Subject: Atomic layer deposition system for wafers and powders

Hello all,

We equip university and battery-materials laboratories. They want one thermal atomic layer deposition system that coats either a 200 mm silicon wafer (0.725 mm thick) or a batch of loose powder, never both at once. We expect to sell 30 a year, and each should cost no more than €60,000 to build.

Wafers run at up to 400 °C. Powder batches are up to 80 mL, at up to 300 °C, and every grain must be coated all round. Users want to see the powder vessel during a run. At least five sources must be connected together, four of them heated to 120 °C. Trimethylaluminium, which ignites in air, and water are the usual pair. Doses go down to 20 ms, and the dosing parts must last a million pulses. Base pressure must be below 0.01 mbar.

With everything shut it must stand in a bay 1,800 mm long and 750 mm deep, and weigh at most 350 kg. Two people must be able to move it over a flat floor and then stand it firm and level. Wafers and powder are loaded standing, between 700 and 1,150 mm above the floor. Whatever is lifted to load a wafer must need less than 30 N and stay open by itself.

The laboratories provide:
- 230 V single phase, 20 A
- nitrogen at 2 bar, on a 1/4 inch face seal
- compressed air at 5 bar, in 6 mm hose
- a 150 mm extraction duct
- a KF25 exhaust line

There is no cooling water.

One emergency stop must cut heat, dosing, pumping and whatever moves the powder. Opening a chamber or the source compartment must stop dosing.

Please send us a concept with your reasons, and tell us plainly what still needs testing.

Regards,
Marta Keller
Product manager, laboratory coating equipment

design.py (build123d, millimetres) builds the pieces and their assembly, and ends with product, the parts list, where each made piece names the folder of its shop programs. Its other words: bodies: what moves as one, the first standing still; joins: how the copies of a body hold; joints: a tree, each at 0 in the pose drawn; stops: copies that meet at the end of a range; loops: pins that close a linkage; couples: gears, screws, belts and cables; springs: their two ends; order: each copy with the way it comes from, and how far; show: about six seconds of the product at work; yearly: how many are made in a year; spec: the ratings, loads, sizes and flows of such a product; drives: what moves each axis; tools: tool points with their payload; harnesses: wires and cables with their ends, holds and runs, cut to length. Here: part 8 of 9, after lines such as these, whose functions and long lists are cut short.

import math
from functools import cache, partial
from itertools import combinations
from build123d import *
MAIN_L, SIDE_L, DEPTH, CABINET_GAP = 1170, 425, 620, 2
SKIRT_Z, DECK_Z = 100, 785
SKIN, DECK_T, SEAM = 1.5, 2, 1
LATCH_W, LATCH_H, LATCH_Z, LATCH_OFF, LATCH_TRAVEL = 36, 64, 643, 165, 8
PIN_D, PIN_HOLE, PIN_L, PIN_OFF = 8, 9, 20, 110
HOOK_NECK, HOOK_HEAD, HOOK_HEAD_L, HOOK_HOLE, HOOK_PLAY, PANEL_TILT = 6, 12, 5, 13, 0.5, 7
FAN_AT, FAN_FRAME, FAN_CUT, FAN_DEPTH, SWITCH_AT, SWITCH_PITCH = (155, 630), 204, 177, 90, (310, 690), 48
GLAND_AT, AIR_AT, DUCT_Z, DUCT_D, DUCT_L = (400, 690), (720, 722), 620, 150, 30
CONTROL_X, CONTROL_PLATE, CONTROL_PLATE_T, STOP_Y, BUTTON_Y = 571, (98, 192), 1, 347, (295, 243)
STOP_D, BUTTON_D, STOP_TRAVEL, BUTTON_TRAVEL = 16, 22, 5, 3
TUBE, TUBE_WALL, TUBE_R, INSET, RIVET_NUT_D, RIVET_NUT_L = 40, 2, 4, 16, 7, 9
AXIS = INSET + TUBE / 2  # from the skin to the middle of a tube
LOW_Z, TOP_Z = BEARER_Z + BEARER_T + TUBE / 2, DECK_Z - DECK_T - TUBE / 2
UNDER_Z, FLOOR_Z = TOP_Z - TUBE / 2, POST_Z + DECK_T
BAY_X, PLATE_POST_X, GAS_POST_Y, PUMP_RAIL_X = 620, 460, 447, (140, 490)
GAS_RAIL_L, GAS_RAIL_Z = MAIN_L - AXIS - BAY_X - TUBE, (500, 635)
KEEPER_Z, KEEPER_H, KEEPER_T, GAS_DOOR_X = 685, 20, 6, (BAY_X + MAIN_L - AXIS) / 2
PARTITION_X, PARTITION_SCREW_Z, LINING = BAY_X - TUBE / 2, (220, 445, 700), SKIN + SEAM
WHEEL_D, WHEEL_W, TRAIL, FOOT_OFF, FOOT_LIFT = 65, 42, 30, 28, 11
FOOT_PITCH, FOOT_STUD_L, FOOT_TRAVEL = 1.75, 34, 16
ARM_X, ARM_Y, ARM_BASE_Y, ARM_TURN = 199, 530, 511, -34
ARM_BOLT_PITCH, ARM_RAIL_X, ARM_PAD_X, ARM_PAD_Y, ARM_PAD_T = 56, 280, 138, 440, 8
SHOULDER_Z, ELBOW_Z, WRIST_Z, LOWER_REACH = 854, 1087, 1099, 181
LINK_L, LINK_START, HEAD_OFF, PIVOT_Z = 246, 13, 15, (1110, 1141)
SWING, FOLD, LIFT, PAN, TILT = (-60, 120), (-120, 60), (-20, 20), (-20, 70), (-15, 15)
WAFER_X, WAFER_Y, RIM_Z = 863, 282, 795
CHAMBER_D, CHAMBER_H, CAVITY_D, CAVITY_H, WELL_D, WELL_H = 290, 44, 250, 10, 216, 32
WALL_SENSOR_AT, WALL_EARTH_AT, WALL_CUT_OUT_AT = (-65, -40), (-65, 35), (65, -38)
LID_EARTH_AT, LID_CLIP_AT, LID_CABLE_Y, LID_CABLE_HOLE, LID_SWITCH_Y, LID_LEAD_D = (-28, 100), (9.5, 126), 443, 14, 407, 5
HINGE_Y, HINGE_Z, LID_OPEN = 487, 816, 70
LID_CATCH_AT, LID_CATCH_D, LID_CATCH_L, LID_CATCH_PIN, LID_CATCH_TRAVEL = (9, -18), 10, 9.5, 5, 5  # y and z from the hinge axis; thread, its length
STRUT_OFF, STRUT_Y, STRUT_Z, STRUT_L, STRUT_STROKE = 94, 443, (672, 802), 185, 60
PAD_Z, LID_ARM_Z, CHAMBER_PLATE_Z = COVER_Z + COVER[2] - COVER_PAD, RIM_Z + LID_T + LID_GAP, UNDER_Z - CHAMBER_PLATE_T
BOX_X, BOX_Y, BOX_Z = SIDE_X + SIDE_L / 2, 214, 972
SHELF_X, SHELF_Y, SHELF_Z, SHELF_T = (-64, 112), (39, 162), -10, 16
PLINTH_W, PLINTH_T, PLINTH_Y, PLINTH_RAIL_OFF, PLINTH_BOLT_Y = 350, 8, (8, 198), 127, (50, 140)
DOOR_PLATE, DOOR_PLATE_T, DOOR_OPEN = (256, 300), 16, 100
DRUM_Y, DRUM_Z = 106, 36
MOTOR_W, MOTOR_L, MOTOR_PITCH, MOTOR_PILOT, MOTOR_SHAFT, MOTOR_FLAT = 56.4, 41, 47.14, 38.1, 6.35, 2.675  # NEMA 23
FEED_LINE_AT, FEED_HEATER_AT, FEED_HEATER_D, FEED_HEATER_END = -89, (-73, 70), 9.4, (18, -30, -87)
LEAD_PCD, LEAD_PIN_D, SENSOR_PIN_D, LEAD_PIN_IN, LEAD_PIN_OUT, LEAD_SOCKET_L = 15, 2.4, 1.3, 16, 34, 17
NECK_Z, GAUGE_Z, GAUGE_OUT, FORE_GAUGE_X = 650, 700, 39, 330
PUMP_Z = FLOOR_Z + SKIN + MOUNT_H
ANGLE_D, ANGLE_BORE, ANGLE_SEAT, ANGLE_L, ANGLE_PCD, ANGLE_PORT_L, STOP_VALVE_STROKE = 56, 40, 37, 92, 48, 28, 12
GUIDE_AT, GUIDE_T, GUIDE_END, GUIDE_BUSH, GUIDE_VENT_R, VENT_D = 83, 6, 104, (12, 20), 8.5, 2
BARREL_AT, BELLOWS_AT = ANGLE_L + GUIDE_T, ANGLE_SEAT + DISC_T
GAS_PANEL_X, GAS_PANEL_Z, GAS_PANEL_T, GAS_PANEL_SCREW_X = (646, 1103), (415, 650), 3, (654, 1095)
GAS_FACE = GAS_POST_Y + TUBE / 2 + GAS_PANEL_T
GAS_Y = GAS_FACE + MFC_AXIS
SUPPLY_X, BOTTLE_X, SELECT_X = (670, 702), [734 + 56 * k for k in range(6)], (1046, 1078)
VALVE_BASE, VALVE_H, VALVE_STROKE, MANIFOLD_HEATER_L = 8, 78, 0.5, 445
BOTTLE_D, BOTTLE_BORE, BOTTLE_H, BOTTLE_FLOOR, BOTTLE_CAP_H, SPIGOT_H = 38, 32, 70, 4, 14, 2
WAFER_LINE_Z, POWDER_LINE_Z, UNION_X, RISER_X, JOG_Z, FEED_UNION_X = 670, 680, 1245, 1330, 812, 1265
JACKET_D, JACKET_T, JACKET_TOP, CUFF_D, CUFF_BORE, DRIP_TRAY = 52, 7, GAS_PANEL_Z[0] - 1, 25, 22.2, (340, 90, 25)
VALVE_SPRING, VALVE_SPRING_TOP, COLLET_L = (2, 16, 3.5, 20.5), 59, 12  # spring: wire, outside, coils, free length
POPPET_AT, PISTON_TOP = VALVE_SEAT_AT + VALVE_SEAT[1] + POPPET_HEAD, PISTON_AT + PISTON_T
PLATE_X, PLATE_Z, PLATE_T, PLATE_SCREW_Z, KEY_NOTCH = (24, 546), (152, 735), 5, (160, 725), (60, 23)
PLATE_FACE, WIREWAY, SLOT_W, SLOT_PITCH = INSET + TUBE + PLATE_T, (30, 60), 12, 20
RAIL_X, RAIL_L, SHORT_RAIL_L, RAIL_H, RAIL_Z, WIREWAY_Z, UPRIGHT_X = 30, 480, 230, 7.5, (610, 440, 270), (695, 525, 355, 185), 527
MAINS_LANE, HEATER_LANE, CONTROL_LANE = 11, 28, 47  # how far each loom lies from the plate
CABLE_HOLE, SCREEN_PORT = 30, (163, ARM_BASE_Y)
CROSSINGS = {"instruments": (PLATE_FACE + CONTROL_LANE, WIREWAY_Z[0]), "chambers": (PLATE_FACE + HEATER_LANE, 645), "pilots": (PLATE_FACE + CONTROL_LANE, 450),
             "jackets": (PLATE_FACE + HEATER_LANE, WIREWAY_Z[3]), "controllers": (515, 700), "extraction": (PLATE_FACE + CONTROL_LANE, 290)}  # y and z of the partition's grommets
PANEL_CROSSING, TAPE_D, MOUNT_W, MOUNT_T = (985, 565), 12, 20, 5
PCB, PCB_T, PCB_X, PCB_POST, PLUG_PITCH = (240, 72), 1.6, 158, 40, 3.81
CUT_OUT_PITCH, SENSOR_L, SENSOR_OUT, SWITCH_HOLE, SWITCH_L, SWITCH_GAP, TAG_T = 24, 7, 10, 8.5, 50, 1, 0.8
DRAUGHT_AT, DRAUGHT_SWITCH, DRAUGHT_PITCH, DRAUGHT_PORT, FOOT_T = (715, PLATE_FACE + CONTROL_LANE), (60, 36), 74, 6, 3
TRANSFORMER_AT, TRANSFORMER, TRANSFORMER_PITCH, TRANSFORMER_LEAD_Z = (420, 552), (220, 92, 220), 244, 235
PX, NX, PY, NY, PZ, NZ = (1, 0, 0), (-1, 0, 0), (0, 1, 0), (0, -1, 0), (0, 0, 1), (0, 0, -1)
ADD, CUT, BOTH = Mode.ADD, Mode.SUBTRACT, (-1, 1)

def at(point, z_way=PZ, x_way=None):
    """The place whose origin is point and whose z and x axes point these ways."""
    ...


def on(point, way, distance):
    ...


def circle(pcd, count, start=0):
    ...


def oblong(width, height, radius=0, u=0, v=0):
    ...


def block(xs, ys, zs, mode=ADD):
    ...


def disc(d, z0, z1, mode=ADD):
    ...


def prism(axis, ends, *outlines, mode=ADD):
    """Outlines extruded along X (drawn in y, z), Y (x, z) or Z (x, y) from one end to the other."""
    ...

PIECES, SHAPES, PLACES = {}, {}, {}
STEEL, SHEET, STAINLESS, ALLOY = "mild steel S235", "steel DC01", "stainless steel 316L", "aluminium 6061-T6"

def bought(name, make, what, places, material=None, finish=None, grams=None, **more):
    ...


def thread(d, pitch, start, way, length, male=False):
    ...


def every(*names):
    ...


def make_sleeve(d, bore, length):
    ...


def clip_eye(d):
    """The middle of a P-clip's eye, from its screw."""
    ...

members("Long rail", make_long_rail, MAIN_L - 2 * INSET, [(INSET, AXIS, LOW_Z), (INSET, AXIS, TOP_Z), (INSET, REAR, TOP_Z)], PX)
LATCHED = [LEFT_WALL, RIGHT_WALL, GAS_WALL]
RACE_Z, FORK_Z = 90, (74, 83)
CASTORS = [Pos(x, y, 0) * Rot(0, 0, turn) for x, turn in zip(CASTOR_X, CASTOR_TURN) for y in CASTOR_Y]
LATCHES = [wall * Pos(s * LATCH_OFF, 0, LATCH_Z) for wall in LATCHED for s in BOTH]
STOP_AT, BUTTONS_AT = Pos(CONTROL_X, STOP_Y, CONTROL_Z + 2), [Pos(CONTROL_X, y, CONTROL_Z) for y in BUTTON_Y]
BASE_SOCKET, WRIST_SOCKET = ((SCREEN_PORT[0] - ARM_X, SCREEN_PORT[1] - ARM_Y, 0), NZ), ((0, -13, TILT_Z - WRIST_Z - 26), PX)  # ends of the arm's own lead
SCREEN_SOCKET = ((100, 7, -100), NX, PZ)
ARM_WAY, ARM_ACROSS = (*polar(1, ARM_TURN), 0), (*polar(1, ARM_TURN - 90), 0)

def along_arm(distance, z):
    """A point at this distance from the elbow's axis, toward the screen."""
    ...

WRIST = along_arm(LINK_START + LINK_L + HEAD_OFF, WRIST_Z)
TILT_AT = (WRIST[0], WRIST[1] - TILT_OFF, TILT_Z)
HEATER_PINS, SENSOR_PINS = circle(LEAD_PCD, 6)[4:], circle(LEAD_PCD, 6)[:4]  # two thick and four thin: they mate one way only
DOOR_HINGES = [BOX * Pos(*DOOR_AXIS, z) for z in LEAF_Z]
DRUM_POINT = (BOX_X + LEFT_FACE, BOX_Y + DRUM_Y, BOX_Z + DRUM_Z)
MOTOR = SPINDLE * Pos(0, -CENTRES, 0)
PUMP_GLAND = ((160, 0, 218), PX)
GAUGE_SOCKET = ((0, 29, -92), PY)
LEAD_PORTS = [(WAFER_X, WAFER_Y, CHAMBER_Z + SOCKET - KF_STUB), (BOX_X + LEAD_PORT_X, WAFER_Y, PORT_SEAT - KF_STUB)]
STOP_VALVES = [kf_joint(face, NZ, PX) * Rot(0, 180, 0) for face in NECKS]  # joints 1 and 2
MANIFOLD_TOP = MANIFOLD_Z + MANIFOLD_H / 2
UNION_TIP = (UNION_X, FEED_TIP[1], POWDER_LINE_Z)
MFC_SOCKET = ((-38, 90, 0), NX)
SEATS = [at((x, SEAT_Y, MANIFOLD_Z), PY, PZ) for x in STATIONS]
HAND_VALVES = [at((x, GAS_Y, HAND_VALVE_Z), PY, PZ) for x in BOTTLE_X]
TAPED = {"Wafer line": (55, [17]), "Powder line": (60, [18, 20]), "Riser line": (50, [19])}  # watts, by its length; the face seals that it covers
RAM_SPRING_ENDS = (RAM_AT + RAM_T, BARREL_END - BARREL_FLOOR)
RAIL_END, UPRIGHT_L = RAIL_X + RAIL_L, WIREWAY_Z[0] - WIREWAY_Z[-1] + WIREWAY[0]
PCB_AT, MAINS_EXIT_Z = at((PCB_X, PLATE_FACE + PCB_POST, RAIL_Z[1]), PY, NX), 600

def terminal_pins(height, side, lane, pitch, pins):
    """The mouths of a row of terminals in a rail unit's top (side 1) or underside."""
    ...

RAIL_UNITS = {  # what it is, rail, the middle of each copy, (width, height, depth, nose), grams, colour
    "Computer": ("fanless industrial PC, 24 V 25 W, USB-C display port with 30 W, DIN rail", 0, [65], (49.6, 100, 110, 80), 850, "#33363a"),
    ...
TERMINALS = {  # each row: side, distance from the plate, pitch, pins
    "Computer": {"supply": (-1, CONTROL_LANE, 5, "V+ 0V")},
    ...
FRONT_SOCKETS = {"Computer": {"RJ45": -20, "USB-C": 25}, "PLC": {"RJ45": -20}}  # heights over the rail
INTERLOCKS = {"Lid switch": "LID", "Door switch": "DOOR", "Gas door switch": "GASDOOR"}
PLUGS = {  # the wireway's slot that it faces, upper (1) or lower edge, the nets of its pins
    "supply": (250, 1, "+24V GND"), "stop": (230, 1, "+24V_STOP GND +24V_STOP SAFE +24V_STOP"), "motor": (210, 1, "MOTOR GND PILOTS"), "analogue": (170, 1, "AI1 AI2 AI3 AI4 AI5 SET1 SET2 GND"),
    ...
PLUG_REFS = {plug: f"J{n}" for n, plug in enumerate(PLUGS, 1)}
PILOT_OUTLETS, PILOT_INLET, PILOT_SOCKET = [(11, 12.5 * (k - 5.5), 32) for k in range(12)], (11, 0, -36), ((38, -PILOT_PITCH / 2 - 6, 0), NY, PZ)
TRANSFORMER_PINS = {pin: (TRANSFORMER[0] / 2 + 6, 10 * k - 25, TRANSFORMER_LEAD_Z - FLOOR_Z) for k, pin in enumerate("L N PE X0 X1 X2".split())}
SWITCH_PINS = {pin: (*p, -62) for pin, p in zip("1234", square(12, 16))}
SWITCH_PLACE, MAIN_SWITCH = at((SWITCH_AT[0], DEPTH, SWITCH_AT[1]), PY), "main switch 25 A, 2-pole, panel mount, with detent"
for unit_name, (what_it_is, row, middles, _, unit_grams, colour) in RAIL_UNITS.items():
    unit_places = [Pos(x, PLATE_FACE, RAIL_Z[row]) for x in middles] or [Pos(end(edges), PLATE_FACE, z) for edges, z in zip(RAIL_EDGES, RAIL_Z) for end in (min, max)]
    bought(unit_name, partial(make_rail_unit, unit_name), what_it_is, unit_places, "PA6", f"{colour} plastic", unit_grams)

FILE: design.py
# Every M5 screw in a frame tube goes into a rivet nut
bought("Rivet nut", partial(make_sleeve, RIVET_NUT_D, 5, RIVET_NUT_L), "knurled flush-head rivet nut M5 for a 7 hole, as set",
       [place * Pos(0, 0, -grip - RIVET_NUT_L) for name, grip in (("Panel screw", DECK_T), ("Deck screw", DECK_T), ("Partition screw", SKIN), ("Plate screw", PLATE_T), ("Gas panel screw", GAS_PANEL_T))
        for place in PLACES[name]], STEEL, "zinc steel", 1.5, threads=[thread(5, 0.8, (0, 0, 0), PZ, RIVET_NUT_L)])


# ================================================================ what moves
BODIES, JOINTS, STOPS, LOOPS, DRIVES, SPRINGS = {"frame": every("Long rail")}, [], [], [], [], []


def some(name, *numbers):
    return [f"{name}-{n}" for n in numbers]


def place_of(copy):
    name, number = copy.rsplit("-", 1)
    return PLACES[name][int(number) - 1]


def point_of(place, local=(0, 0, 0)):
    return [round(v, 4) for v in (place * Pos(*local)).position]


def way_of(place, local=PZ):
    return [round(b - a, 4) + 0 for a, b in zip(place.position, (place * Pos(*local)).position)]


def joint(name, kind, parent, parts, point, axis, travel=None, stops=(), **more):
    """A body and the joint that carries it, under one name; stops are the pairs that meet at the ends of its travel."""
    BODIES[name] = parts
    JOINTS.append({"name": name, "type": kind, "on": parent, "moves": name, "at": list(point), "axis": list(axis), **({"range": list(travel)} if travel else {}), **more})
    STOPS.extend({"joint": name, "at": end, "between": pair} for end, pair in zip(travel or (), stops))


def unit_joint(name, kind, parent, parts, fixed, point, axis, travel):
    """A joint inside a bought unit, which has its own stops and its own spring or friction."""
    pair = [parts[0], fixed]
    joint(name, kind, parent, parts, point, axis, travel, [pair, pair], holds_by=pair)


def air_valve(name, place, parts, stops, springs, stroke, newtons, speed):
    """A piston that air lifts along the place's z axis. stops: closure and seat, then piston and cylinder; springs: each with its moving and its fixed end."""
    joint(name, "slide", "frame", parts, point_of(place, (0, 0, min(z for z, _ in springs.values()))), way_of(place), (0, stroke), stops)
    DRIVES.append({"joint": name, "by": stops[1][::-1], "rated": newtons, "peak": newtons, "speed": speed, "brake": False})
    SPRINGS.extend({"copy": copy, "from": [name, point_of(place, (0, 0, z0))], "to": ["frame", point_of(place, (0, 0, z1))]} for copy, (z0, z1) in springs.items())


def nth(n, *names):
    return [f"{name}-{n}" for name in names]


joint("drum", "hinge", "frame", every("Drum", "Baffle", "Filter ring", "Drum filter", "Outer tube", "Drum gear", "Rotary seal sleeve", "Inner seal case", "Tube bush", "Tube set screw",
                                      "Screen thimble", "Ball plunger", "Drum dog"), DRUM_POINT, PX)
joint("drum motor", "hinge", "frame", every("Drum motor shaft", "Pinion", "Pinion set screw"), point_of(MOTOR), PX)
DRIVES.append({"joint": "drum", "by": ["Drum motor case-1", "Drum motor shaft-1"], "rated": 1.5, "peak": 2, "speed": 360, "brake": False})

joint("lid", "hinge", "frame", every("Lid", "Lid arm", "Lid cover", "Lid handle", "Lid heater", "Hinge bush", "Lid screw", "Lid washer", "Lock washer", "Lid cover screw", "Lid handle screw",
                                     "Lid earth screw", "Lid clip", "Lid clip screw") +
      some("Strut pin", 3, 4) + some("Strut spacer", 3, 4), (WAFER_X, HINGE_Y, HINGE_Z), NX, (0, LID_OPEN), [["Lid-1", "Wafer chamber-1"], ["Lid arm-1", "Hinge bracket-1"]],
      holds_by=["Strut tube-1", "Strut pin-3"],  # no friction holds it, but the gas springs, with 4.4 N m against 3.6 of the open lid; shut, they lift with 7.9 against 9.8
      after={"lid catch": LID_CATCH_TRAVEL})  # the heel's ramp pushes the catch back on the way up, a hand pulls it on the way down
unit_joint("lid catch", "slide", "frame", every("Lid catch pin"), "Lid catch body-1", point_of(PLACES["Lid catch pin"][0]), PX, (0, LID_CATCH_TRAVEL))
for n, side in enumerate(BOTH, 1):
    lower_eye, upper_eye = ((WAFER_X + side * STRUT_OFF, STRUT_Y, z) for z in STRUT_Z)
    joint(f"gas spring eye {n}", "hinge", "frame", some("Strut rod", n), lower_eye, PX)
    joint(f"gas spring {n}", "slide", f"gas spring eye {n}", some("Strut tube", n), upper_eye, PZ)
    LOOPS.append({"between": [f"gas spring {n}", "lid"], "at": list(upper_eye), "axis": list(PX)})

joint("door", "hinge", "frame", every("Door plate", "Door face", "Door rim", "Door post", "Switch dog", "Window glass", "Window pad", "Window frame", "Guard pane", "Hinge leaf", "Door handle", "Door magnet",
                                      "Window seal", "Window screw", "Door post screw", "Door handle screw", "Leaf screw"),
      point_of(DOOR_HINGES[0]), NZ, (0, DOOR_OPEN), [["Door plate-1", "Powder chamber-1"], ["Hinge leaf-1", "Door stop pin-1"]])

for n, (valve, place) in enumerate(zip(("wafer stop valve", "powder stop valve"), STOP_VALVES), 1):
    air_valve(valve, place, nth(n, "Valve disc", "Disc seal", "Rod seal", "Stop valve piston", "Stop piston seal", "Piston screw"),
              [nth(n, "Valve disc", "Stop valve body"), nth(n, "Stop valve piston", "Air cylinder")],
              {f"Stop valve spring-{n}": RAM_SPRING_ENDS, f"Rod bellows-{n}": (BELLOWS_AT, GUIDE_AT)}, STOP_VALVE_STROKE, 360, 40)
for n, (valve, place) in enumerate(zip(("carrier valve", "purge valve", *[f"pulse valve {k + 1}" for k in range(len(BOTTLE_X))], "wafer valve", "powder valve"), SEATS), 1):
    air_valve(valve, place, nth(n, "Valve piston", "Poppet", "Piston seal", "Stem seal") + nth(n + len(SEATS), "Stem seal"),
              [nth(n, "Poppet", "Valve seat"), nth(n, "Valve piston", "Valve cap")], {f"Valve spring-{n}": (PISTON_TOP, VALVE_SPRING_TOP)}, VALVE_STROKE, 140, 50)
for n, place in enumerate(HAND_VALVES, 1):
    unit_joint(f"bottle valve {n}", "hinge", "frame", some("Hand valve knob", n), f"Hand valve body-{n}", point_of(place), NY, (0, 90))

unit_joint("arm swing", "hinge", "frame", every("Lower arm", "Arm cable cover"), "Arm base-1", (ARM_X, ARM_Y, SHOULDER_Z), PZ, SWING)
unit_joint("arm fold", "hinge", "arm swing", every("Arm elbow"), "Lower arm-1", along_arm(0, ELBOW_Z), PZ, FOLD)
unit_joint("arm lift", "hinge", "arm fold", every("Lower link"), "Arm elbow-1", along_arm(LINK_START, PIVOT_Z[0]), ARM_ACROSS, LIFT)
joint("upper link", "hinge", "arm fold", every("Upper link"), along_arm(LINK_START, PIVOT_Z[1]), ARM_ACROSS)
joint("arm head", "hinge", "arm lift", every("Arm head", "Pan stop screw"), along_arm(LINK_START + LINK_L, PIVOT_Z[0]), ARM_ACROSS)
LOOPS.append({"between": ["upper link", "arm head"], "at": list(along_arm(LINK_START + LINK_L, PIVOT_Z[1])), "axis": list(ARM_ACROSS)})
joint("screen pan", "hinge", "arm head", every("Arm wrist", "Tilt stop screw"), WRIST, PZ, PAN, [["Arm wrist-1", "Pan stop screw-1"]] * 2, holds_by=["Arm wrist-1", "Arm head-1"])
joint("screen tilt", "hinge", "screen pan", every("Arm plate", "Screen case", "Screen face", "Screen screw"), TILT_AT, PX, TILT, [["Arm plate-1", "Tilt stop screw-1"]] * 2,
      holds_by=["Arm plate-1", "Arm wrist-1"])

unit_joint("emergency stop", "slide", "frame", every("Stop head"), "Stop body-1", point_of(STOP_AT), NZ, (0, STOP_TRAVEL))
for n, (button, place) in enumerate(zip(("Off button", "On button"), BUTTONS_AT), 1):
    unit_joint(button.lower(), "slide", "frame", every(button), f"Button body-{n}", point_of(place), NZ, (0, BUTTON_TRAVEL))
unit_joint("main switch", "hinge", "frame", every("Main switch shaft", "Main switch knob"), "Main switch body-1", point_of(SWITCH_PLACE), PY, (0, 90))

LATCHED_PANELS = [("left panel", "End panel-1", "Low end rail-1"), ("right panel", "Side end panel-1", "Low end rail-2"), ("gas door", "Gas door-1", "Door sill-1")]
KEEPERS, HOOK_PIVOT = every("End keeper", "Door keeper"), (INSET, LOW_Z - HOOK_HOLE / 2)  # unlatched, a panel leans out on its hooks and is lifted off
for k, ((body, sheet, sill), wall) in enumerate(zip(LATCHED_PANELS, LATCHED)):
    latches = (2 * k + 1, 2 * k + 2)
    parts = [sheet, *some("Panel pin", *latches), *some("Panel hook", *latches), *some("Latch housing", *latches), *every("Panel magnet")[k:k + 1]]
    pin, hook, pawl = nth(latches[0], "Panel pin", "Panel hook", "Latch pawl")
    joint(body, "hinge", "frame", parts, point_of(wall, (-PIN_OFF, *HOOK_PIVOT)), way_of(wall, PX), (0, PANEL_TILT), [[pin, KEEPERS[k]], [hook, sill]],
          lifts_off=True, holds_by=[pawl, KEEPERS[k]], after={f"latch {n}": LATCH_TRAVEL for n in latches})
    for n in latches:
        unit_joint(f"latch {n}", "slide", body, [f"{name}-{n}" for name in ("Latch slide", "Latch pawl", "Pawl screw")], f"Latch housing-{n}", point_of(LATCHES[n - 1]), NZ, (0, LATCH_TRAVEL))

for n, place in enumerate(CASTORS, 1):
    joint(f"castor {n}", "hinge", "frame", some("Castor fork", n), point_of(place, (0, 0, RACE_Z)), PZ)
    joint(f"wheel {n}", "hinge", f"castor {n}", some("Castor wheel", n), point_of(place, (TRAIL, 0, WHEEL_D / 2)), PY)
    joint(f"foot {n}", "screw", f"castor {n}", [f"Castor foot-{n}", f"Castor pad-{n}"], point_of(place, (-FOOT_OFF, 0, FORK_Z[0])), NZ, (0, int(360 * FOOT_TRAVEL / FOOT_PITCH)),
          [[f"Castor foot-{n}", f"Castor fork-{n}"]], pitch=FOOT_PITCH)  # over their last 5 mm the feet lift the machine off its wheels


# ================================================================ wiring
# Mains 230 V 20 A comes through the rear gland to the main switch and four breakers: transformer, other heaters, pump, 24 V supply.
# The stage and the muffle lie in vacuum, and run on the transformer's 115 V: its peak of 163 V is below the 250 V at which nitrogen can glow at any pressure.
# Each of twelve heater zones has a solid-state relay and a type K sensor. The emergency stop or an open end panel drops the safety relay, and with it heaters, pump, pilots and drum motor.
# A PLC output, the cut-outs and the limiter, which has sensors of its own in stage and muffle, lie in series with the coil of contactor 1.
# Contactor 3 falls with the pilots: when lid, door or gas door is open, or the extraction fails. All valves shut without air.
HARNESSES, HOLDS, TIE_MOUNTS, EARTH_STUDS = [], {}, [], {}
STAND_OFF = {"ferrule": 5, "screw": 5, "solder": 2, "ring": 11, "spade": 12, "bullet": 14, "M8": 30, "D-sub": 34, "RJ45": 22, "USB-C": 20}  # from a socket to the free wire
MAINS_Y, HEAT_Y, CONTROL_Y = (PLATE_FACE + lane for lane in (MAINS_LANE, HEATER_LANE, CONTROL_LANE))
PUMP_SIDE, REAR_WALL, GAS_RAIL_FACE, DECK_UNDER = PARTITION_X - SKIN, DEPTH - SKIN, GAS_POST_Y - TUBE / 2, DECK_Z - DECK_T


def make_tie_mount():
    with BuildPart() as pad:
        prism("Z", (0, 1.5), oblong(MOUNT_W, MOUNT_W, 2))
        prism("Z", (1.5, MOUNT_T), oblong(10, 8, 1))
        block((-2.5, 2.5), (-5, 5), (1.5, MOUNT_T - 1.5), CUT)
    return pad.part


def make_earth_stud():
    with BuildPart() as stud:
        disc(12, 0, 3)
        disc(5, 3, 13)
    return stud.part


def tie(copy, point):
    HOLDS[tuple(point)] = {"tie": copy}
    return point


def mount(host, spot, normal, along, bundle):
    """A tie mount stuck to the host; gives the middle of the bundle on it."""
    TIE_MOUNTS.append((host, at(spot, normal, along)))
    return tie(f"Tie mount-{len(TIE_MOUNTS)}", on(spot, normal, MOUNT_T + bundle / 2))


def grip(copy, point):
    HOLDS[tuple(point)] = {"by": copy}
    return point


def tidy(vector):
    return [round(v, 2) + 0 for v in vector]


def distance_along(way, point):
    """How far along a way the point lies, or None if it is off it."""
    done = 0
    for a, b in zip(way, way[1:]):
        if (point - a).length + (b - point).length < (b - a).length + 1e-4:
            return done + (point - a).length
        done += (b - a).length


def cut_length(points, radius):
    """The length of a way whose corners are rounded."""
    legs = [b - a for a, b in zip(points, points[1:])]
    length = sum(leg.length for leg in legs)
    for k, (a, b) in enumerate(zip(legs, legs[1:])):
        half = math.radians(a.get_angle(b)) / 2
        tangent = min(radius * math.tan(half), a.length / (2 if k else 1), b.length / (2 if k < len(legs) - 2 else 1))
        length -= 2 * tangent * (1 - half / math.tan(half)) if half > 0.01 else 0
    return round(length, 1)


class Loom:
    """A harness. Each way leads from an end to another, or to a point on an earlier way, where it breaks out."""

    def __init__(self, name, after, radius, springy=False, cover=None):
        self.head, self.radius, self.springy, self.cover = {"name": name, "after": after}, radius, springy, cover
        self.ends, self.tips, self.ways, self.wires, self.cables, self.loops = {}, {}, [], [], [], {}

    def end(self, name, copy, by, point, out, row=None, pins=None, **more):
        """Points and ways are the copy's own."""
        place = place_of(copy)
        self.ends[name] = {"on": copy, "by": by, "at": point_of(place, point), "out": way_of(place, out), **({"row": way_of(place, row)} if row else {}),
                           **({"pins": {pin: point_of(place, p) for pin, p in pins.items()}} if pins else {}), **more}
        self.tips[name] = Vector(point_of(place, on(point, out, STAND_OFF.get(by.split()[0], 0))))
        return name

    def loose(self, name, by, point, way):
        self.ends[name], self.tips[name] = {"by": by, "at": list(point), "out" if by == "open" else "along": list(way)}, Vector(point)
        return name

    def terminals(self, name, copy, row):
        unit = copy.rsplit("-", 1)[0]
        height, (side, lane, *_) = RAIL_UNITS[unit][3][1], TERMINALS[unit][row]
        return self.end(name, copy, "ferrule", (0, lane, side * height / 2), (0, 0, side), PX, terminal_pins(height, *TERMINALS[unit][row]), after="@electrical plate")

    def plug(self, name):
        slot, side, _ = PLUGS[name]
        self.ends[PLUG_REFS[name]] = {"board": "Interface board-1", "ref": PLUG_REFS[name], "out": [0, 0, side], "keyed": "coding keys", "fitted_in_place": True}
        self.tips[PLUG_REFS[name]] = Vector(slot, CONTROL_Y, RAIL_Z[1] + side * (PCB[1] / 2 + 10))
        return PLUG_REFS[name]

    def stud(self, name, host, place):
        EARTH_STUDS[host] = place
        PLACES["Earth stud"] = list(EARTH_STUDS.values())
        return self.end(name, f"Earth stud-{len(EARTH_STUDS)}", "ring M5", (0, 0, 3), PX, PZ)

    def way(self, *steps):
        """Steps are ends, points, or moves such as dict(x=10) that keep the other coordinates."""
        points = []
        for step in steps:
            points.append(self.tips[step] if isinstance(step, str) else Vector([step.get(axis, v) for axis, v in zip("xyz", points[-1])] if isinstance(step, dict) else step))
        self.ways.append((points, self.radius, self.springy))

    def duct(self, z, ends, *onward):
        """Drops into a wireway; the farthest goes on as the trunk."""
        first, *others = sorted(ends, key=lambda name: self.tips[name].X)
        self.way(first, dict(z=z), *onward)
        for name in others:
            slot = RAIL_X + SLOT_PITCH * round((self.tips[name].X - RAIL_X) / SLOT_PITCH)
            self.way(name, dict(x=slot, z=z), dict(x=slot + SLOT_PITCH))

    def wire(self, net, size, amps, *pins):
        self.wires += [[net, a, b, size, round(amps, 2)] for a, b in zip(pins, pins[1:])]

    def cable(self, kind, d, start, finish, *cores, **more):
        self.cables.append({"kind": kind, "d": d, "from": start, "to": finish, **({"cores": [[net, str(a), str(b), *rest] for net, a, b, *rest in cores]} if cores else {}), **more})

    def finish(self):
        tips = {tuple(tidy(tip)): name for name, tip in self.tips.items()}
        names, holds, runs = dict(tips), {}, []
        for k, (way, radius, springy) in enumerate(self.ways):
            joins = [later[-1] for later, *_ in self.ways[k + 1:] if tuple(tidy(later[-1])) not in names]
            stops = {tuple(tidy(p)) for p in [way[0], way[-1], *joins, *[p for p in way if tuple(p) in HOLDS or tuple(tidy(p)) in tips]] if distance_along(way, p) is not None}
            points = sorted({tuple(tidy(p)): p for p in [*joins, *way] if distance_along(way, p) is not None}.values(), key=partial(distance_along, way))
            run = []
            for point, following in zip(points, [*points[1:], None]):
                run.append(point)
                key = tuple(tidy(point))
                if key in stops and key not in names:
                    names[key] = f"h{len(holds) + 1}"
                    holds[names[key]] = {**HOLDS.get(tuple(point), {}), "at": tidy(point), "along": tidy((following - point).normalized())}
                if key in stops and len(run) > 1:
                    loop, ducted = self.loops.get(tuple(run[0])), all(p.X <= UPRIGHT_X and p.Y < PLATE_FACE + WIREWAY[1] for p in run)
                    style = {"cover": self.cover} if self.cover and not (springy or ducted) else {}
                    if ducted and len(way) == 3 and point.Z in WIREWAY_Z:
                        style = {"in": f"Wireway-{WIREWAY_Z.index(point.Z) + 1}"}
                    runs.append({"via": [names[tuple(tidy(run[0]))], loop or cut_length(run, radius), *map(tidy, run[1:-1]), names[key]], "dressed": not (loop or springy), **style})
                    run = [point]
        HARNESSES.append({**self.head, "ends": self.ends, "holds": holds, "runs": runs, "wires": self.wires, "cables": self.cables})


def mains_loom():
    loom, level, turn_y = Loom("Mains", "@rear panel", 11, cover="sleeve"), 650, 480
    gland_x, gland_z = GLAND_AT
    breakers, relays = range(1, 5), range(1, 13)
    loom.duct(WIREWAY_Z[3], [loom.terminals(f"K{n} out", f"Contactor-{n}", "out") for n in (1, 2, 3)], dict(x=UPRIGHT_X), dict(z=MAINS_EXIT_Z), dict(x=PUMP_SIDE - 10),
              mount("Partition-1", (PUMP_SIDE, 130, MAINS_EXIT_Z), NX, PY, 10), dict(y=170), dict(y=260, z=level), mount("Partition-1", (PUMP_SIDE, 410, level), NX, PY, 10), dict(y=turn_y),
              dict(x=gland_x + 90), dict(x=gland_x + 20, z=gland_z), dict(x=SWITCH_AT[0]), loom.end("switch", "Main switch body-1", "ferrule", (0, 0, -62), NZ, PX, SWITCH_PINS))
    loom.duct(WIREWAY_Z[2], [loom.terminals("earth", "Earth block-1", "in"), loom.terminals("supply", "Power supply-1", "in"), *[loom.terminals(f"Q{n} out", f"Breaker-{n}", "out") for n in breakers],
                             *[loom.terminals(f"{mark}{n} in", copy, "in") for mark, unit in (("N", "Neutral block"), ("K", "Contactor")) for n, copy in enumerate(every(unit), 1)],
                             *[loom.terminals(f"R{n}", f"Heater relay-{n}", "in") for n in relays]], dict(x=UPRIGHT_X), dict(z=WIREWAY_Z[2] - 30))
    loom.duct(WIREWAY_Z[1], [loom.terminals(f"Q{n} in", f"Breaker-{n}", "in") for n in breakers], dict(x=UPRIGHT_X), dict(z=WIREWAY_Z[1] + 30))
    loom.way(loom.loose("sheath", "strip", (gland_x, DEPTH - 40, gland_z), NY), dict(y=turn_y), dict(x=gland_x - 35))
    loom.way(loom.stud("rear panel", "Rear panel-1", at((gland_x + 45, REAR_WALL, gland_z), NY)), dict(x=gland_x + 100), dict(y=560), dict(y=turn_y, z=level), dict(x=gland_x + 125))
    loom.way(loom.loose("pump sheath", "strip", (PUMP_SIDE - 9, 120, WIREWAY_Z[2]), NY), dict(y=MAINS_Y), dict(x=UPRIGHT_X), dict(z=WIREWAY_Z[2] - 30))
    loom.way(loom.end("transformer", "Transformer-1", "ferrule", on(TRANSFORMER_PINS["L"], PY, 25), PX, PY, TRANSFORMER_PINS), dict(x=PUMP_SIDE - 10),
             *[mount("Partition-1", (PUMP_SIDE, y, TRANSFORMER_LEAD_Z), NX, PY, 10) for y in (500, 315, 130)], dict(y=MAINS_Y), dict(x=UPRIGHT_X), dict(z=TRANSFORMER_LEAD_Z + 30))
    loom.radius, loom.springy = 75, True
    loom.way(loom.loose("mains", "open", (gland_x, DEPTH + 70, gland_z), NY), grip("Mains gland-1", (gland_x, DEPTH + 10, gland_z)), "sheath")
    loom.way(loom.end("pump", "Pump-1", "screw", *PUMP_GLAND), dict(x=PUMP_SIDE - 9), *[mount("Partition-1", (PUMP_SIDE, y, PUMP_Z + PUMP_GLAND[0][2]), NX, PY, 8) for y in (325, 280)], dict(y=260),
             dict(y=190, z=WIREWAY_Z[2]), mount("Partition-1", (PUMP_SIDE, 160, WIREWAY_Z[2]), NX, PY, 8), "pump sheath")
    loom.cable("3x4 rubber cable", 13, "mains", "sheath", ("L0", 1, 1, "brown", 17), ("N0", 2, 2, "blue", 17), ("PE", 3, 3, "green-yellow"))
    loom.cable("3x1.5 cable", 7.4, "pump sheath", "pump", ("PUMP L", 1, 1, "brown", 3.5), ("PUMP N", 2, 2, "blue", 3.5), ("PE", 3, 3, "green-yellow"))
    for k, (pole, colour) in enumerate((("L", "brown"), ("N", "blue"))):
        loom.wire(f"{pole}0", f"4 mm2 {colour}", 17, f"sheath.{k + 1}", f"switch.{2 * k + 1}")
        loom.wire(pole, f"4 mm2 flex {colour}", 17, f"switch.{2 * k + 2}", *[f"Q{n} in.{pole}" for n in breakers[::-1]])
        loom.wire(f"{pole}3", f"1.5 mm2 flex {colour}", 3.5, f"Q3 out.{pole}", f"K2 in.{2 * k + 1}")
        loom.wire(f"PUMP {pole}", f"1.5 mm2 flex {colour}", 3.5, f"K2 out.{2 * k + 2}", f"pump sheath.{k + 1}")
        loom.wire(f"{pole}4", f"1.5 mm2 flex {colour}", 0.9, f"Q4 out.{pole}", f"supply.{pole}")
    for n, amps, neutral, loads in ((1, 6, "transformer.N", ["transformer.L"]), (2, 6.8, "N2 in.N", [f"R{zone}.L" for zone in relays[2:]])):
        loom.wire(f"L{n}", "1.5 mm2 flex brown", amps, f"Q{n} out.L", f"K1 in.{2 * n - 1}")
        loom.wire(f"N{n}", "1.5 mm2 flex blue", amps, f"Q{n} out.N", neutral)
        loom.wire(f"HEAT{n}", "1.5 mm2 flex black", amps, f"K1 out.{2 * n}", *loads)
    for n, amps in ((1, 7.8), (2, 3.5)):
        loom.wire(f"X{n}", "1.5 mm2 flex red", amps, f"transformer.X{n}", f"K3 in.{2 * n - 1}")
        loom.wire(f"SHUT X{n}", "1.5 mm2 flex red", amps, f"K3 out.{2 * n}", f"R{n}.L")
    loom.wire("X0", "2.5 mm2 flex blue", 11.3, "transformer.X0", "N1 in.N")
    for pin, (end, size) in enumerate((("sheath.3", 4), ("supply.PE", 1.5), ("pump sheath.3", 1.5), ("rear panel.1", 4), ("transformer.PE", 2.5)), 1):
        loom.wire("PE", f"{size} mm2 flex green-yellow", 0, f"earth.{pin}", end)
    loom.finish()


def earth_leads():
    """Each latched panel is earthed to its keeper, by a lead long enough to set the panel aside. The screwed panels are earthed through the bare faces of their brackets."""
    for (body, sheet, _), wall, keeper in zip(LATCHED_PANELS, LATCHED, KEEPERS):
        loom = Loom(f"{body.capitalize()} earth", f"@{body}", 15)
        loom.way(loom.stud("keeper", keeper, wall * at((30, INSET + KEEPER_T, KEEPER_Z), PY, NZ)), loom.stud("panel", sheet, wall * at((100, SKIN, LATCH_Z), PY, NZ)))
        BODIES[body] += nth(len(EARTH_STUDS), "Earth stud", "Earth nut")
        loom.loops[tuple(loom.tips["keeper"])] = 300
        loom.wire("PE", "4 mm2 flex green-yellow", 0, "keeper.1", "panel.1")
        loom.finish()


def type_k(loom, name, start, finish, pins=("P", "N"), far_pins=("P", "N"), kind="2x0.08 screened type K thermocouple cable, PTFE"):
    loom.cable(kind, 2, start, finish, *[(f"{name} K{sign}", a, b, colour, 0) for sign, a, b, colour in zip("+-", pins, far_pins, ("green", "white"))])


def feedthrough(loom, name, n, z, way):
    """The two pins toward the front carry the heater, the others the controller's sensor and the limiter's."""
    pins = {pin: (*p, z) for pin, p in zip("1 2 P N LP LN".split(), HEATER_PINS + SENSOR_PINS)}
    return loom.end(name, f"Lead feedthrough-{n}", "bullet", (0, 0, z), way, PX, pins)


def heater_loom():
    loom, level, rail_y, panel_z, side_y, side_z = Loom("Heaters", "Riser line tape-1", 9, cover="sleeve"), CROSSINGS["chambers"][1], GAS_RAIL_FACE - MOUNT_T - 7, 515, 385, UNDER_Z - MOUNT_T - 5
    relays, jackets, plinth_x = range(1, 13), range(1, len(BOTTLE_X)), BOX_X - PLINTH_RAIL_OFF

    def leads(copy, point, out, by="bullet", **more):
        return loom.end(copy, copy, by, point, out, **more)

    def tape(line, point):
        return leads(f"{line} tape-1", tuple(Vector(point) + Vector(0, TAPE_D / 2) - PLACES[line][0].position), PY)

    def tabs(name):
        return loom.end(name, f"{name}-1", "spade 6.3", (0, 0, 22), PZ, PY, {"1": (0, -5, 22), "2": (0, 5, 22)}, after=f"{name} screw-1")

    def tag(name, out):
        return loom.end(name, f"{name} screw-1", "ring M4", (0, 0, -TAG_T), out, PZ, after=f"{name} screw-1")

    loom.duct(WIREWAY_Z[3], [loom.terminals("earth", "Earth block-1", "out"), loom.terminals("K1", "Contactor-1", "heat"), *[loom.terminals(f"N{n}", f"Neutral block-{n}", "out") for n in (1, 2)],
                             *[loom.terminals(f"R{n}", f"Heater relay-{n}", "out") for n in relays], loom.terminals("limiter", "Temperature limiter-1", "heat")],
              dict(x=UPRIGHT_X), dict(z=level), dict(x=650), dict(y=140), dict(x=PARTITION_X + 12, y=200), mount("Partition-1", (PARTITION_X, 250, level), PX, PY, 14), dict(y=300), dict(x=650, y=360), dict(y=rail_y),
              *[mount("Gas rail-2", (x, GAS_RAIL_FACE, level), NY, PX, 14) for x in (730, 1030)], dict(x=1055), dict(x=1110, y=side_y), dict(x=1205), dict(z=side_z),
              mount("Plinth rail-1", (plinth_x, side_y, UNDER_Z), NZ, PX, 10), dict(x=1390), dict(x=LEAD_PORTS[1][0], z=715), dict(y=WAFER_Y), feedthrough(loom, "muffle", 2, -LEAD_PIN_OUT, NZ))
    loom.duct(WIREWAY_Z[0], [loom.terminals(f"T{n}", f"Thermocouple module-{n}", "in") for n in (1, 2)], dict(x=UPRIGHT_X), dict(z=level - 40))
    loom.duct(WIREWAY_Z[1], [loom.terminals("safety", "Safety relay-1", "heat")], dict(x=UPRIGHT_X), dict(z=WIREWAY_Z[1] + 30))

    floor_z, floor_y = FLOOR_Z + MOUNT_T + 5, 420
    jacket_leads = [leads(f"Bottle jacket-{n}", (0, -JACKET_D / 2, -BOTTLE_H + 10), NY) for n in jackets]
    loom.way(jacket_leads[-1], dict(y=floor_y), dict(z=floor_z), *[mount("Main floor-1", (x, floor_y, FLOOR_Z), PZ, PX, 10) for x in (BOTTLE_X[-2] - 30, BOTTLE_X[1] - 30)], dict(x=660),
             *[mount("Main floor-1", (660, y, FLOOR_Z), PZ, PY, 10) for y in (360, 180)], dict(y=150), dict(y=HEAT_Y, z=WIREWAY_Z[3]), dict(x=RAIL_END - SLOT_PITCH))
    for name, x in zip(jacket_leads[:-1], BOTTLE_X[1:]):
        loom.way(name, dict(y=floor_y), dict(z=floor_z), dict(x=x - 30))
    loom.way(loom.stud("main frame", "Main floor-1", at((700, 280, FLOOR_Z), PZ, NY)), dict(y=250, z=floor_z), dict(x=660, y=210), dict(y=180))

    under = CHAMBER_PLATE_Z - MOUNT_T - 3
    loom.way(feedthrough(loom, "stage", 1, -LEAD_PIN_OUT, NZ), dict(z=level), dict(y=rail_y), dict(x=WAFER_X - 30))
    loom.way(leads("Wall heater-1", (0, -CHAMBER_D / 2 - 12, 2), NZ, "screw"), dict(z=under), dict(x=815), mount("Chamber plate-1", (815, 190, CHAMBER_PLATE_Z), NZ, PY, 6),
             mount("Chamber plate-1", (815, 360, CHAMBER_PLATE_Z), NZ, PY, 6), dict(y=rail_y), dict(z=level), dict(x=785))
    loom.way(leads("Wall sensor-1", (0, 0, SENSOR_OUT), PZ), dict(z=under - 18), dict(x=815, y=275, z=under), dict(y=295))
    loom.way(tag("Wall earth", PY), dict(y=295, z=748), dict(z=under), dict(x=815, y=330), dict(y=360))
    loom.way(tabs("Wall cut-out"), dict(z=690), dict(y=290), dict(y=335, z=under), mount("Chamber plate-1", (WAFER_X + WALL_CUT_OUT_AT[0], 360, CHAMBER_PLATE_Z), NZ, PY, 6), dict(y=rail_y), dict(z=level), dict(x=900))
    clip = tuple(point_of(PLACES["Lid clip"][0], clip_eye(LID_LEAD_D)))
    loom.way(leads("Lid heater-1", (0, 95, clip_eye(LID_LEAD_D)[2]), PY, "solder", after="Lid heater-1"), grip("Lid clip-1", clip), dict(y=LID_CABLE_Y), dict(z=735), dict(x=WAFER_X + 40, z=700), dict(x=WAFER_X + 20, z=663),
             mount("Gas rail-2", (WAFER_X - 40, LID_CABLE_Y, GAS_RAIL_Z[1] + TUBE / 2), PZ, PX, 6), dict(x=800), dict(x=775, y=rail_y), dict(x=755, z=level), dict(x=730))
    loom.loops[clip] = 268  # the lid draws its leads up through the grommet
    loom.way(tag("Lid earth", PX), dict(x=WAFER_X - 4, y=WAFER_Y + 102, z=clip[2]), dict(x=WAFER_X, y=WAFER_Y + 114))

    panel_y = GAS_FACE + MOUNT_T + 4
    loom.way(tabs("Manifold cut-out"), dict(y=panel_y, z=panel_z), *[mount("Gas panel-1", (x, GAS_FACE, panel_z), PY, PX, 8) for x in (850, 900)],
             dict(x=930), dict(x=PANEL_CROSSING[0], y=505), dict(z=PANEL_CROSSING[1]), dict(y=rail_y), dict(z=level), dict(x=PANEL_CROSSING[0] - 30))
    loom.way(leads("Manifold heater-1", (0, 0, 0), NZ), dict(x=1124), dict(y=505, z=panel_z), dict(x=PANEL_CROSSING[0]), dict(z=panel_z + 25))
    for line, x in zip(TAPED, SELECT_X):
        loom.way(tape(line, (x, GAS_Y, panel_z + 45)), dict(y=520), dict(y=505, z=panel_z), dict(x=x - 20))
    loom.way(leads("Manifold sensor-1", (0, 0, SENSOR_OUT), PZ), dict(y=panel_y, z=panel_z), dict(x=900))
    loom.way(tag("Manifold earth", PX), dict(x=960, z=MANIFOLD_TOP + 4), dict(x=PANEL_CROSSING[0], y=505, z=panel_z - 20), dict(z=panel_z + 25))

    loom.way(tape("Riser line", (RISER_X, UNION_TIP[1], side_z)), dict(y=side_y), dict(x=RISER_X - 20))
    loom.way(leads("Feed heater-1", FEED_HEATER_END, NY), dict(z=940), dict(y=380), dict(x=DRUM_POINT[0] - MOUNT_T - 3), mount("Powder chamber-1", (DRUM_POINT[0], 380, 890), NX, PZ, 6),
             dict(z=825), dict(y=360), dict(x=1298, y=339), dict(z=side_z), dict(y=side_y), dict(x=1280))
    loom.way(tabs("Reactor cut-out"), dict(z=side_z), dict(y=side_y), dict(x=BOX_X - 25))
    loom.way(tag("Reactor earth", PX), dict(x=1455, z=832), dict(z=side_z), dict(x=BOX_X, y=side_y), dict(x=BOX_X - 25))
    loom.way(loom.stud("side frame", "Plinth rail-1", at((plinth_x, 450, UNDER_Z), NZ)), dict(x=1335, z=side_z), dict(y=side_y), dict(x=1310))

    zones = [({"stage": 900}, "stage"), ({"muffle": 400}, "muffle"), ({"Wall heater-1": 600}, "Wall sensor-1"), ({"Lid heater-1": 200}, "Lid heater-1"),  # heaters with their watts, sensor
             ({"Manifold heater-1": 200}, "Manifold sensor-1"), ({f"{line} tape-1": watts for line, (watts, _) in TAPED.items()}, "Powder line tape-1"),
             ({"Feed heater-1": 30}, "Feed heater-1"), *[({name: 75}, name) for name in jacket_leads]]
    taken = {1: 5, 2: 0}
    for k, (heaters, sensor) in enumerate(zones):
        bank, common, volts = (1, "X0", 115) if k < 2 else (2, "N2", 230)
        for heater, watts in heaters.items():
            taken[bank] += 1
            size = 1.5 if watts / volts > 6 else 0.75
            loom.wire(f"ZONE{k + 1}", f"{size} mm2 PTFE 600 V black", watts / volts, f"R{k + 1}.T", f"{heater}.1")
            loom.wire(common, f"{size} mm2 PTFE 600 V blue", watts / volts, f"N{bank}.{taken[bank]}", f"{heater}.2")
        type_k(loom, f"ZONE{k + 1}", f"T{k // 6 + 1}", sensor, (f"{k % 6 + 1}P", f"{k % 6 + 1}N"))
        if bank == 1:
            type_k(loom, f"LIMIT{k + 1}", "limiter", sensor, (f"{k + 1}P", f"{k + 1}N"), ("LP", "LN"))
    chain = ["safety.24", *[f"{place} cut-out.{pin}" for place in ("Wall", "Manifold", "Reactor") for pin in (1, 2)], "limiter.11", "limiter.14", "K1.A1"]
    for k in range(len(chain) // 2):
        loom.wire(f"COOL{k}", "0.5 mm2 PTFE 600 V red", 0.13, *chain[2 * k:2 * k + 2])
    for pin, (end, size) in enumerate((("main frame", "4 mm2 flex"), ("side frame", "2.5 mm2 flex"), *[(f"{place} earth", "0.75 mm2 PTFE 600 V") for place in ("Wall", "Lid", "Manifold", "Reactor")]), 1):
        loom.wire("PE", f"{size} green-yellow", 0, f"earth.{pin}", f"{end}.1")
    loom.finish()


def muffle_loom():
    """In vacuum, from the feedthrough up through the notch in the shelf. Its push-on ends are bare nickel in ceramic sleeves"""
    loom, notch_x, middle_y = Loom("Muffle leads", "Lead feedthrough-2", 12), BOX_X + SHELF_X[0] + 2, BOX_Y + DRUM_Y
    loom.way(loom.end("sensor", "Muffle sensor-1", "lead", (0, 0, SENSOR_OUT), PZ), dict(x=notch_x - 3), dict(x=notch_x, y=middle_y), dict(z=915), dict(x=LEAD_PORTS[1][0], y=WAFER_Y), feedthrough(loom, "pins", 2, LEAD_PIN_IN, PZ))
    for name, pins in (("ZONE2", ("P", "N")), ("LIMIT2", ("LP", "LN"))):
        type_k(loom, name, "pins", "sensor", pins, pins, "2x0.08 type K thermocouple cable, glass braid")
    for copy in every("Muffle heater"):
        loom.way(loom.end(copy, copy, "lead", (0, 0, -2), NZ), dict(x=notch_x), dict(y=middle_y, z=980), dict(z=940))
        loom.cable("2x0.5 nickel heater cable, glass braid", 2.8, "pins", copy, ("ZONE2", 1, 1, "black", 1.8), ("X0", 2, 2, "blue", 1.8))
    loom.finish()

def control_loom():
    loom, level, wall_x, east_y, east_x = Loom("Control", "@rear panel", 19), WIREWAY_Z[0], PUMP_SIDE - MOUNT_T - 6, 230, 1035
    relays, J, bay_x, under = range(1, 13), PLUG_REFS, 555, CHAMBER_PLATE_Z - MOUNT_T - 5

    def d_sub(name, copy, spot):
        return loom.end(name, copy, "D-sub 9", *spot, PY if abs(spot[1][0]) else PX, keyed="length of its branch", fitted_in_place=True)

    def switch(name):
        return loom.end(name, f"{name}-1", "M8 3", (0, 0, -SWITCH_L), NZ)

    def panel_switch(n):
        return loom.end(f"panel {n}", f"Panel switch-{n}", "M8 4", (0, 0, -SWITCH_L), NZ)

    def contacts(name, copy, pins):
        return loom.end(name, copy, "solder", (0, 0, -34), NZ, PX, {pin: (*p, -34) for pin, p in zip(pins, circle(8, len(pins)))})

    riser_x = BOX_X - PLINTH_RAIL_OFF + TUBE / 2
    loom.duct(WIREWAY_Z[2], [*[loom.plug(name) for name in PLUGS if PLUGS[name][1] < 0], *[loom.terminals(f"K{n}", f"Contactor-{n}", "coil") for n in (1, 2, 3)],
                             *[loom.terminals(f"R{n}", f"Heater relay-{n}", "control") for n in relays], loom.terminals("limiter", "Temperature limiter-1", "supply")],
              dict(x=UPRIGHT_X), dict(z=level), dict(x=670), dict(x=750, y=AXIS, z=UNDER_Z - 10), *[mount("Long rail-2", (x, AXIS, UNDER_Z), NZ, PX, 10) for x in (790, 980)], dict(x=east_x), dict(y=120, z=under),
              mount("Chamber plate-1", (east_x, 175, CHAMBER_PLATE_Z), NZ, PY, 10), dict(y=east_y), dict(x=1120, z=GAUGE_Z), dict(x=riser_x + 9), dict(y=290),
              mount("Plinth rail-1", (riser_x, 290, TOP_Z), PX, PZ, 8), dict(z=810), dict(x=1272, y=305, z=860), loom.end("motor", "Drum motor case-1", "bullet", (-15, -MOTOR_W / 2, 25), NY, after="@drum motor"))
    loom.duct(WIREWAY_Z[1], [*[loom.plug(name) for name in PLUGS if PLUGS[name][1] > 0], loom.terminals("computer", "Computer-1", "supply"), loom.terminals("inputs", "PLC-1", "in"),
                             *[loom.terminals(f"O{n}", f"Output module-{n}", "out") for n in (1, 2)], loom.terminals("analogue", "Analogue module-1", "in"), loom.terminals("driver", "Stepper driver-1", "out"),
                             loom.terminals("safety", "Safety relay-1", "out"), loom.terminals("supply", "Power supply-1", "out")], dict(x=UPRIGHT_X), dict(z=WIREWAY_Z[1] - 30))
    loom.duct(level, [loom.terminals("outputs", "PLC-1", "out"), loom.terminals("steps", "Stepper driver-1", "in"), loom.terminals("channels", "Safety relay-1", "in")], dict(x=UPRIGHT_X + 33))
    loom.way(loom.end("pilots", "Pilot bank-1", "D-sub 15", *PILOT_SOCKET, fitted_in_place=True), dict(y=CONTROL_Y), dict(x=UPRIGHT_X), dict(z=CROSSINGS["pilots"][1] - 30))

    loom.way(d_sub("gauge 1", "Chamber gauge-1", GAUGE_SOCKET), dict(x=662), dict(x=630, y=CONTROL_Y, z=level), dict(x=610))
    loom.way(switch("Lid switch"), dict(z=700), dict(x=east_x), dict(y=365, z=under), mount("Chamber plate-1", (east_x, 340, CHAMBER_PLATE_Z), NZ, PY, 10), dict(y=175))
    loom.way(d_sub("gauge 2", "Chamber gauge-2", GAUGE_SOCKET), dict(x=1245), dict(y=east_y), dict(x=1210))
    loom.way(switch("Door switch"), dict(y=320), dict(x=1483, z=812), dict(z=TOP_Z), mount("Plinth rail-2", (BOX_X + PLINTH_RAIL_OFF - TUBE / 2, 260, TOP_Z), NX, PY, 7), dict(y=east_y - 30), dict(x=1420, z=DECK_UNDER - 7),
             mount("Side deck-1", (BOX_X, east_y - 30, DECK_UNDER), NZ, PX, 4), dict(x=1300), dict(y=east_y, z=730), dict(x=1265, z=GAUGE_Z), dict(x=1240))

    rear_y, rear_z = CROSSINGS["controllers"]
    loom.way(d_sub("flow 2", "Purge controller-1", MFC_SOCKET), dict(x=690), dict(z=655), dict(y=rear_y, z=rear_z), dict(x=bay_x), dict(y=450), dict(x=wall_x, y=410, z=level),
             *[mount("Partition-1", (PUMP_SIDE, y, level), NX, PY, 12) for y in (385, 170)], dict(y=CONTROL_Y), dict(x=UPRIGHT_X + 33))
    loom.way(d_sub("flow 1", "Carrier controller-1", MFC_SOCKET), dict(x=690), dict(z=630))
    loom.way(switch("Gas door switch"), dict(y=rear_y), dict(x=780, z=rear_z), dict(x=650))
    loom.way(d_sub("gauge 3", "Foreline gauge-1", GAUGE_SOCKET), dict(x=bay_x - 30), dict(z=rear_z), dict(x=bay_x, y=490), dict(y=470))
    loom.way(panel_switch(1), dict(x=115), dict(y=265, z=UNDER_Z - 7), dict(x=AXIS, y=230), mount("Top end rail-1", (AXIS, 195, UNDER_Z), NZ, PY, 4), dict(y=165), dict(x=90, y=CONTROL_Y),
             dict(z=level), dict(x=170))
    loom.way(panel_switch(2), dict(x=1483), dict(z=720), dict(y=295, z=TOP_Z), dict(y=275))
    draught_z = CROSSINGS["extraction"][1]
    loom.way(loom.end("extraction", "Extraction switch-1", "spade 6.3", (0, 0, DRAUGHT_SWITCH[1] + 9), PZ, PY, {pin: (0, s * 5, DRAUGHT_SWITCH[1] + 9) for pin, s in zip("12", BOTH)}),
             dict(z=draught_z), dict(x=UPRIGHT_X), dict(z=WIREWAY_Z[2] + 30))
    loom.radius = 8
    loom.way(loom.end("fan", "Filter fan-1", "spring", (FAN_CUT / 2, -SKIN - 7, 10), PX), *[mount("Rear panel-1", (x, REAR_WALL, FAN_AT[1] + 10), NY, PX, 4) for x in (290, 480)], dict(x=bay_x - 30),
             dict(y=loom.tips["gauge 3"].Y), dict(z=665))
    for name, copy, pins, y in (("stop", "Stop body-1", ("11", "12", "21", "22"), STOP_Y), ("off", "Button body-1", ("11", "12"), BUTTON_Y[0]), ("on", "Button body-2", ("13", "14"), BUTTON_Y[1])):
        loom.way(contacts(name, copy, pins), dict(z=725), dict(x=wall_x, y=y - 10, z=level), dict(y=y - 35))

    def board(plug, size, amps, *pins):
        for n, (net, pin) in enumerate(zip(PLUGS[plug][2].split(), pins), 1):
            loom.wire(net, f"{size} mm2 flex {'white' if net == 'GND' else 'blue'}", amps, f"{J[plug]}.{n}", pin)

    def field(plug, kind, d, amps, pins):
        colours = "brown blue black white grey pink red violet green yellow orange grey-pink red-blue".split()
        loom.cable(kind, d, J[plug], plug, *[(net, n, pin, colour, amps) for n, (net, pin, colour) in enumerate(zip(PLUGS[plug][2].split(), pins, colours), 1)])

    board("supply", 1.5, 6, "supply.V+", "supply.0V")
    board("fan", 0.25, 0.25, "fan.1", "fan.2")
    board("stop", 0.5, 1.8, "safety.A1", "safety.A2", "safety.13", "extraction.2", "outputs.2L+")
    board("motor", 0.5, 1.3, "driver.V+", "driver.0V", "K3.A1")
    loom.wire("GUARDED", "0.5 mm2 flex blue", 1.8, "safety.14", "extraction.1")
    for plug, size, amps, end in (("analogue", 0.25, 0.01, "analogue"), ("outputs", 0.25, 0.01, "O1"), ("PLC", 0.25, 0.7, "inputs"), ("computer", 0.75, 2.3, "computer")):
        board(plug, size, amps, *[f"{end}.{pin}" for pin in loom.ends[end]["pins"]])
    for n in (1, 2, 3):
        field(f"gauge {n}", "4x0.14 screened cable", 4, 0.05, (4, 9, 1, 8))
    for n in (1, 2):
        field(f"flow {n}", "4x0.14 screened cable", 4, 0.2, (3, 4, 2, 6))
    for name in INTERLOCKS:
        field(name, "3x0.14 cable", 3.2, 0.04, (1, 3, 4))  # IEC 61076-2-104
    for n in (1, 2):
        pins = [f"S{2 * n + channel}{side}" for channel in (1, 2) for side in (1, 2)]
        loom.cable("4x0.14 cable", 3.4, "channels", f"panel {n}", *[(pin, pin, k, colour, 0.02) for k, (pin, colour) in enumerate(zip(pins, ("brown", "white", "blue", "black")), 1)])
    field("pilots", "14x0.14 cable", 6, 0.25, (*relays, 15))
    loom.cable("4x0.34 screened cable", 4.8, "driver", "motor", *[(f"DRUM {pin}", pin, n, colour, 2) for n, (pin, colour) in enumerate(zip(("A1", "A2", "B1", "B2"), ("black", "green", "red", "blue")), 1)])
    loom.wire("GND", "0.75 mm2 flex white", 0.7, "supply.COM", "limiter.A2", *[f"R{n}.A2" for n in relays[::-1]], "K3.A2", "K2.A2", "K1.A2")
    for net, a, b in (*[(f"FIRE{n}", f"O2.Q{n}", f"R{n}.A1") for n in relays], ("STEP", "outputs.Q1", "steps.STEP"), ("DIR", "outputs.Q2", "steps.DIR"), ("GND", "outputs.M", "steps.COM"),
                      ("+24V_PLC", "inputs.L+", "outputs.1L+"), ("GND", "inputs.M", "outputs.M"), ("+24V_STOP", "safety.A1", "limiter.A1"),
                      ("PUMP", "outputs.Q3", "safety.33"), ("PUMP ON", "safety.34", "K2.A1"), ("HEAT", "outputs.Q5", "safety.23"),
                      ("RESET", "outputs.Q4", "channels.S34"), *[(f"S{pin}", f"channels.S{pin}", f"stop.{pin}") for pin in loom.ends["stop"]["pins"]],
                      ("+24V_PLC", "outputs.1L+", "on.13"), ("ON", "on.14", "inputs.I5"), ("+24V_STOP", "outputs.2L+", "off.11"), ("OFF", "off.12", "inputs.I6")):
        loom.wire(net, "0.25 mm2 flex blue", 0.13, a, b)
    loom.finish()


def data_looms():
    """The screen's one USB-C lead goes on inside the arm."""
    def front(loom, unit, kind):
        return loom.end(unit, f"{unit}-1", kind, (0, RAIL_UNITS[unit][3][2], FRONT_SOCKETS[unit][kind]), PY, PX)

    patch, riser, jumper = Loom("Patch cord", "@electrical plate", 40), Loom("Screen lead", "Arm base-1", 35), Loom("Screen jumper", "Screen case-1", 30)
    patch.way(front(patch, "Computer", "RJ45"), dict(y=235), dict(x=RAIL_UNITS["PLC"][2][0]), front(patch, "PLC", "RJ45"))
    patch.cable("Cat6 patch cable", 5, "Computer", "PLC")
    riser.way(front(riser, "Computer", "USB-C"), dict(y=230), dict(x=ARM_RAIL_X, y=270, z=UNDER_Z - 7), *[mount("Cross rail-7", (ARM_RAIL_X, y, UNDER_Z), NZ, PY, 4) for y in (320, 420)], dict(y=455),
              dict(x=SCREEN_PORT[0], y=SCREEN_PORT[1], z=720), riser.end("arm", "Arm base-1", "USB-C", *BASE_SOCKET, PX))
    riser.cable("USB cable", 4, "Computer", "arm", amps=1.5)
    jumper.way(jumper.end("arm", "Arm wrist-1", "USB-C", *WRIST_SOCKET, PY), jumper.end("screen", "Screen case-1", "USB-C", *SCREEN_SOCKET))
    jumper.loops[tuple(jumper.tips["arm"])] = 130
    jumper.cable("USB cable", 4, "arm", "screen", amps=1.5)
    for loom in (patch, riser, jumper):
        loom.finish()
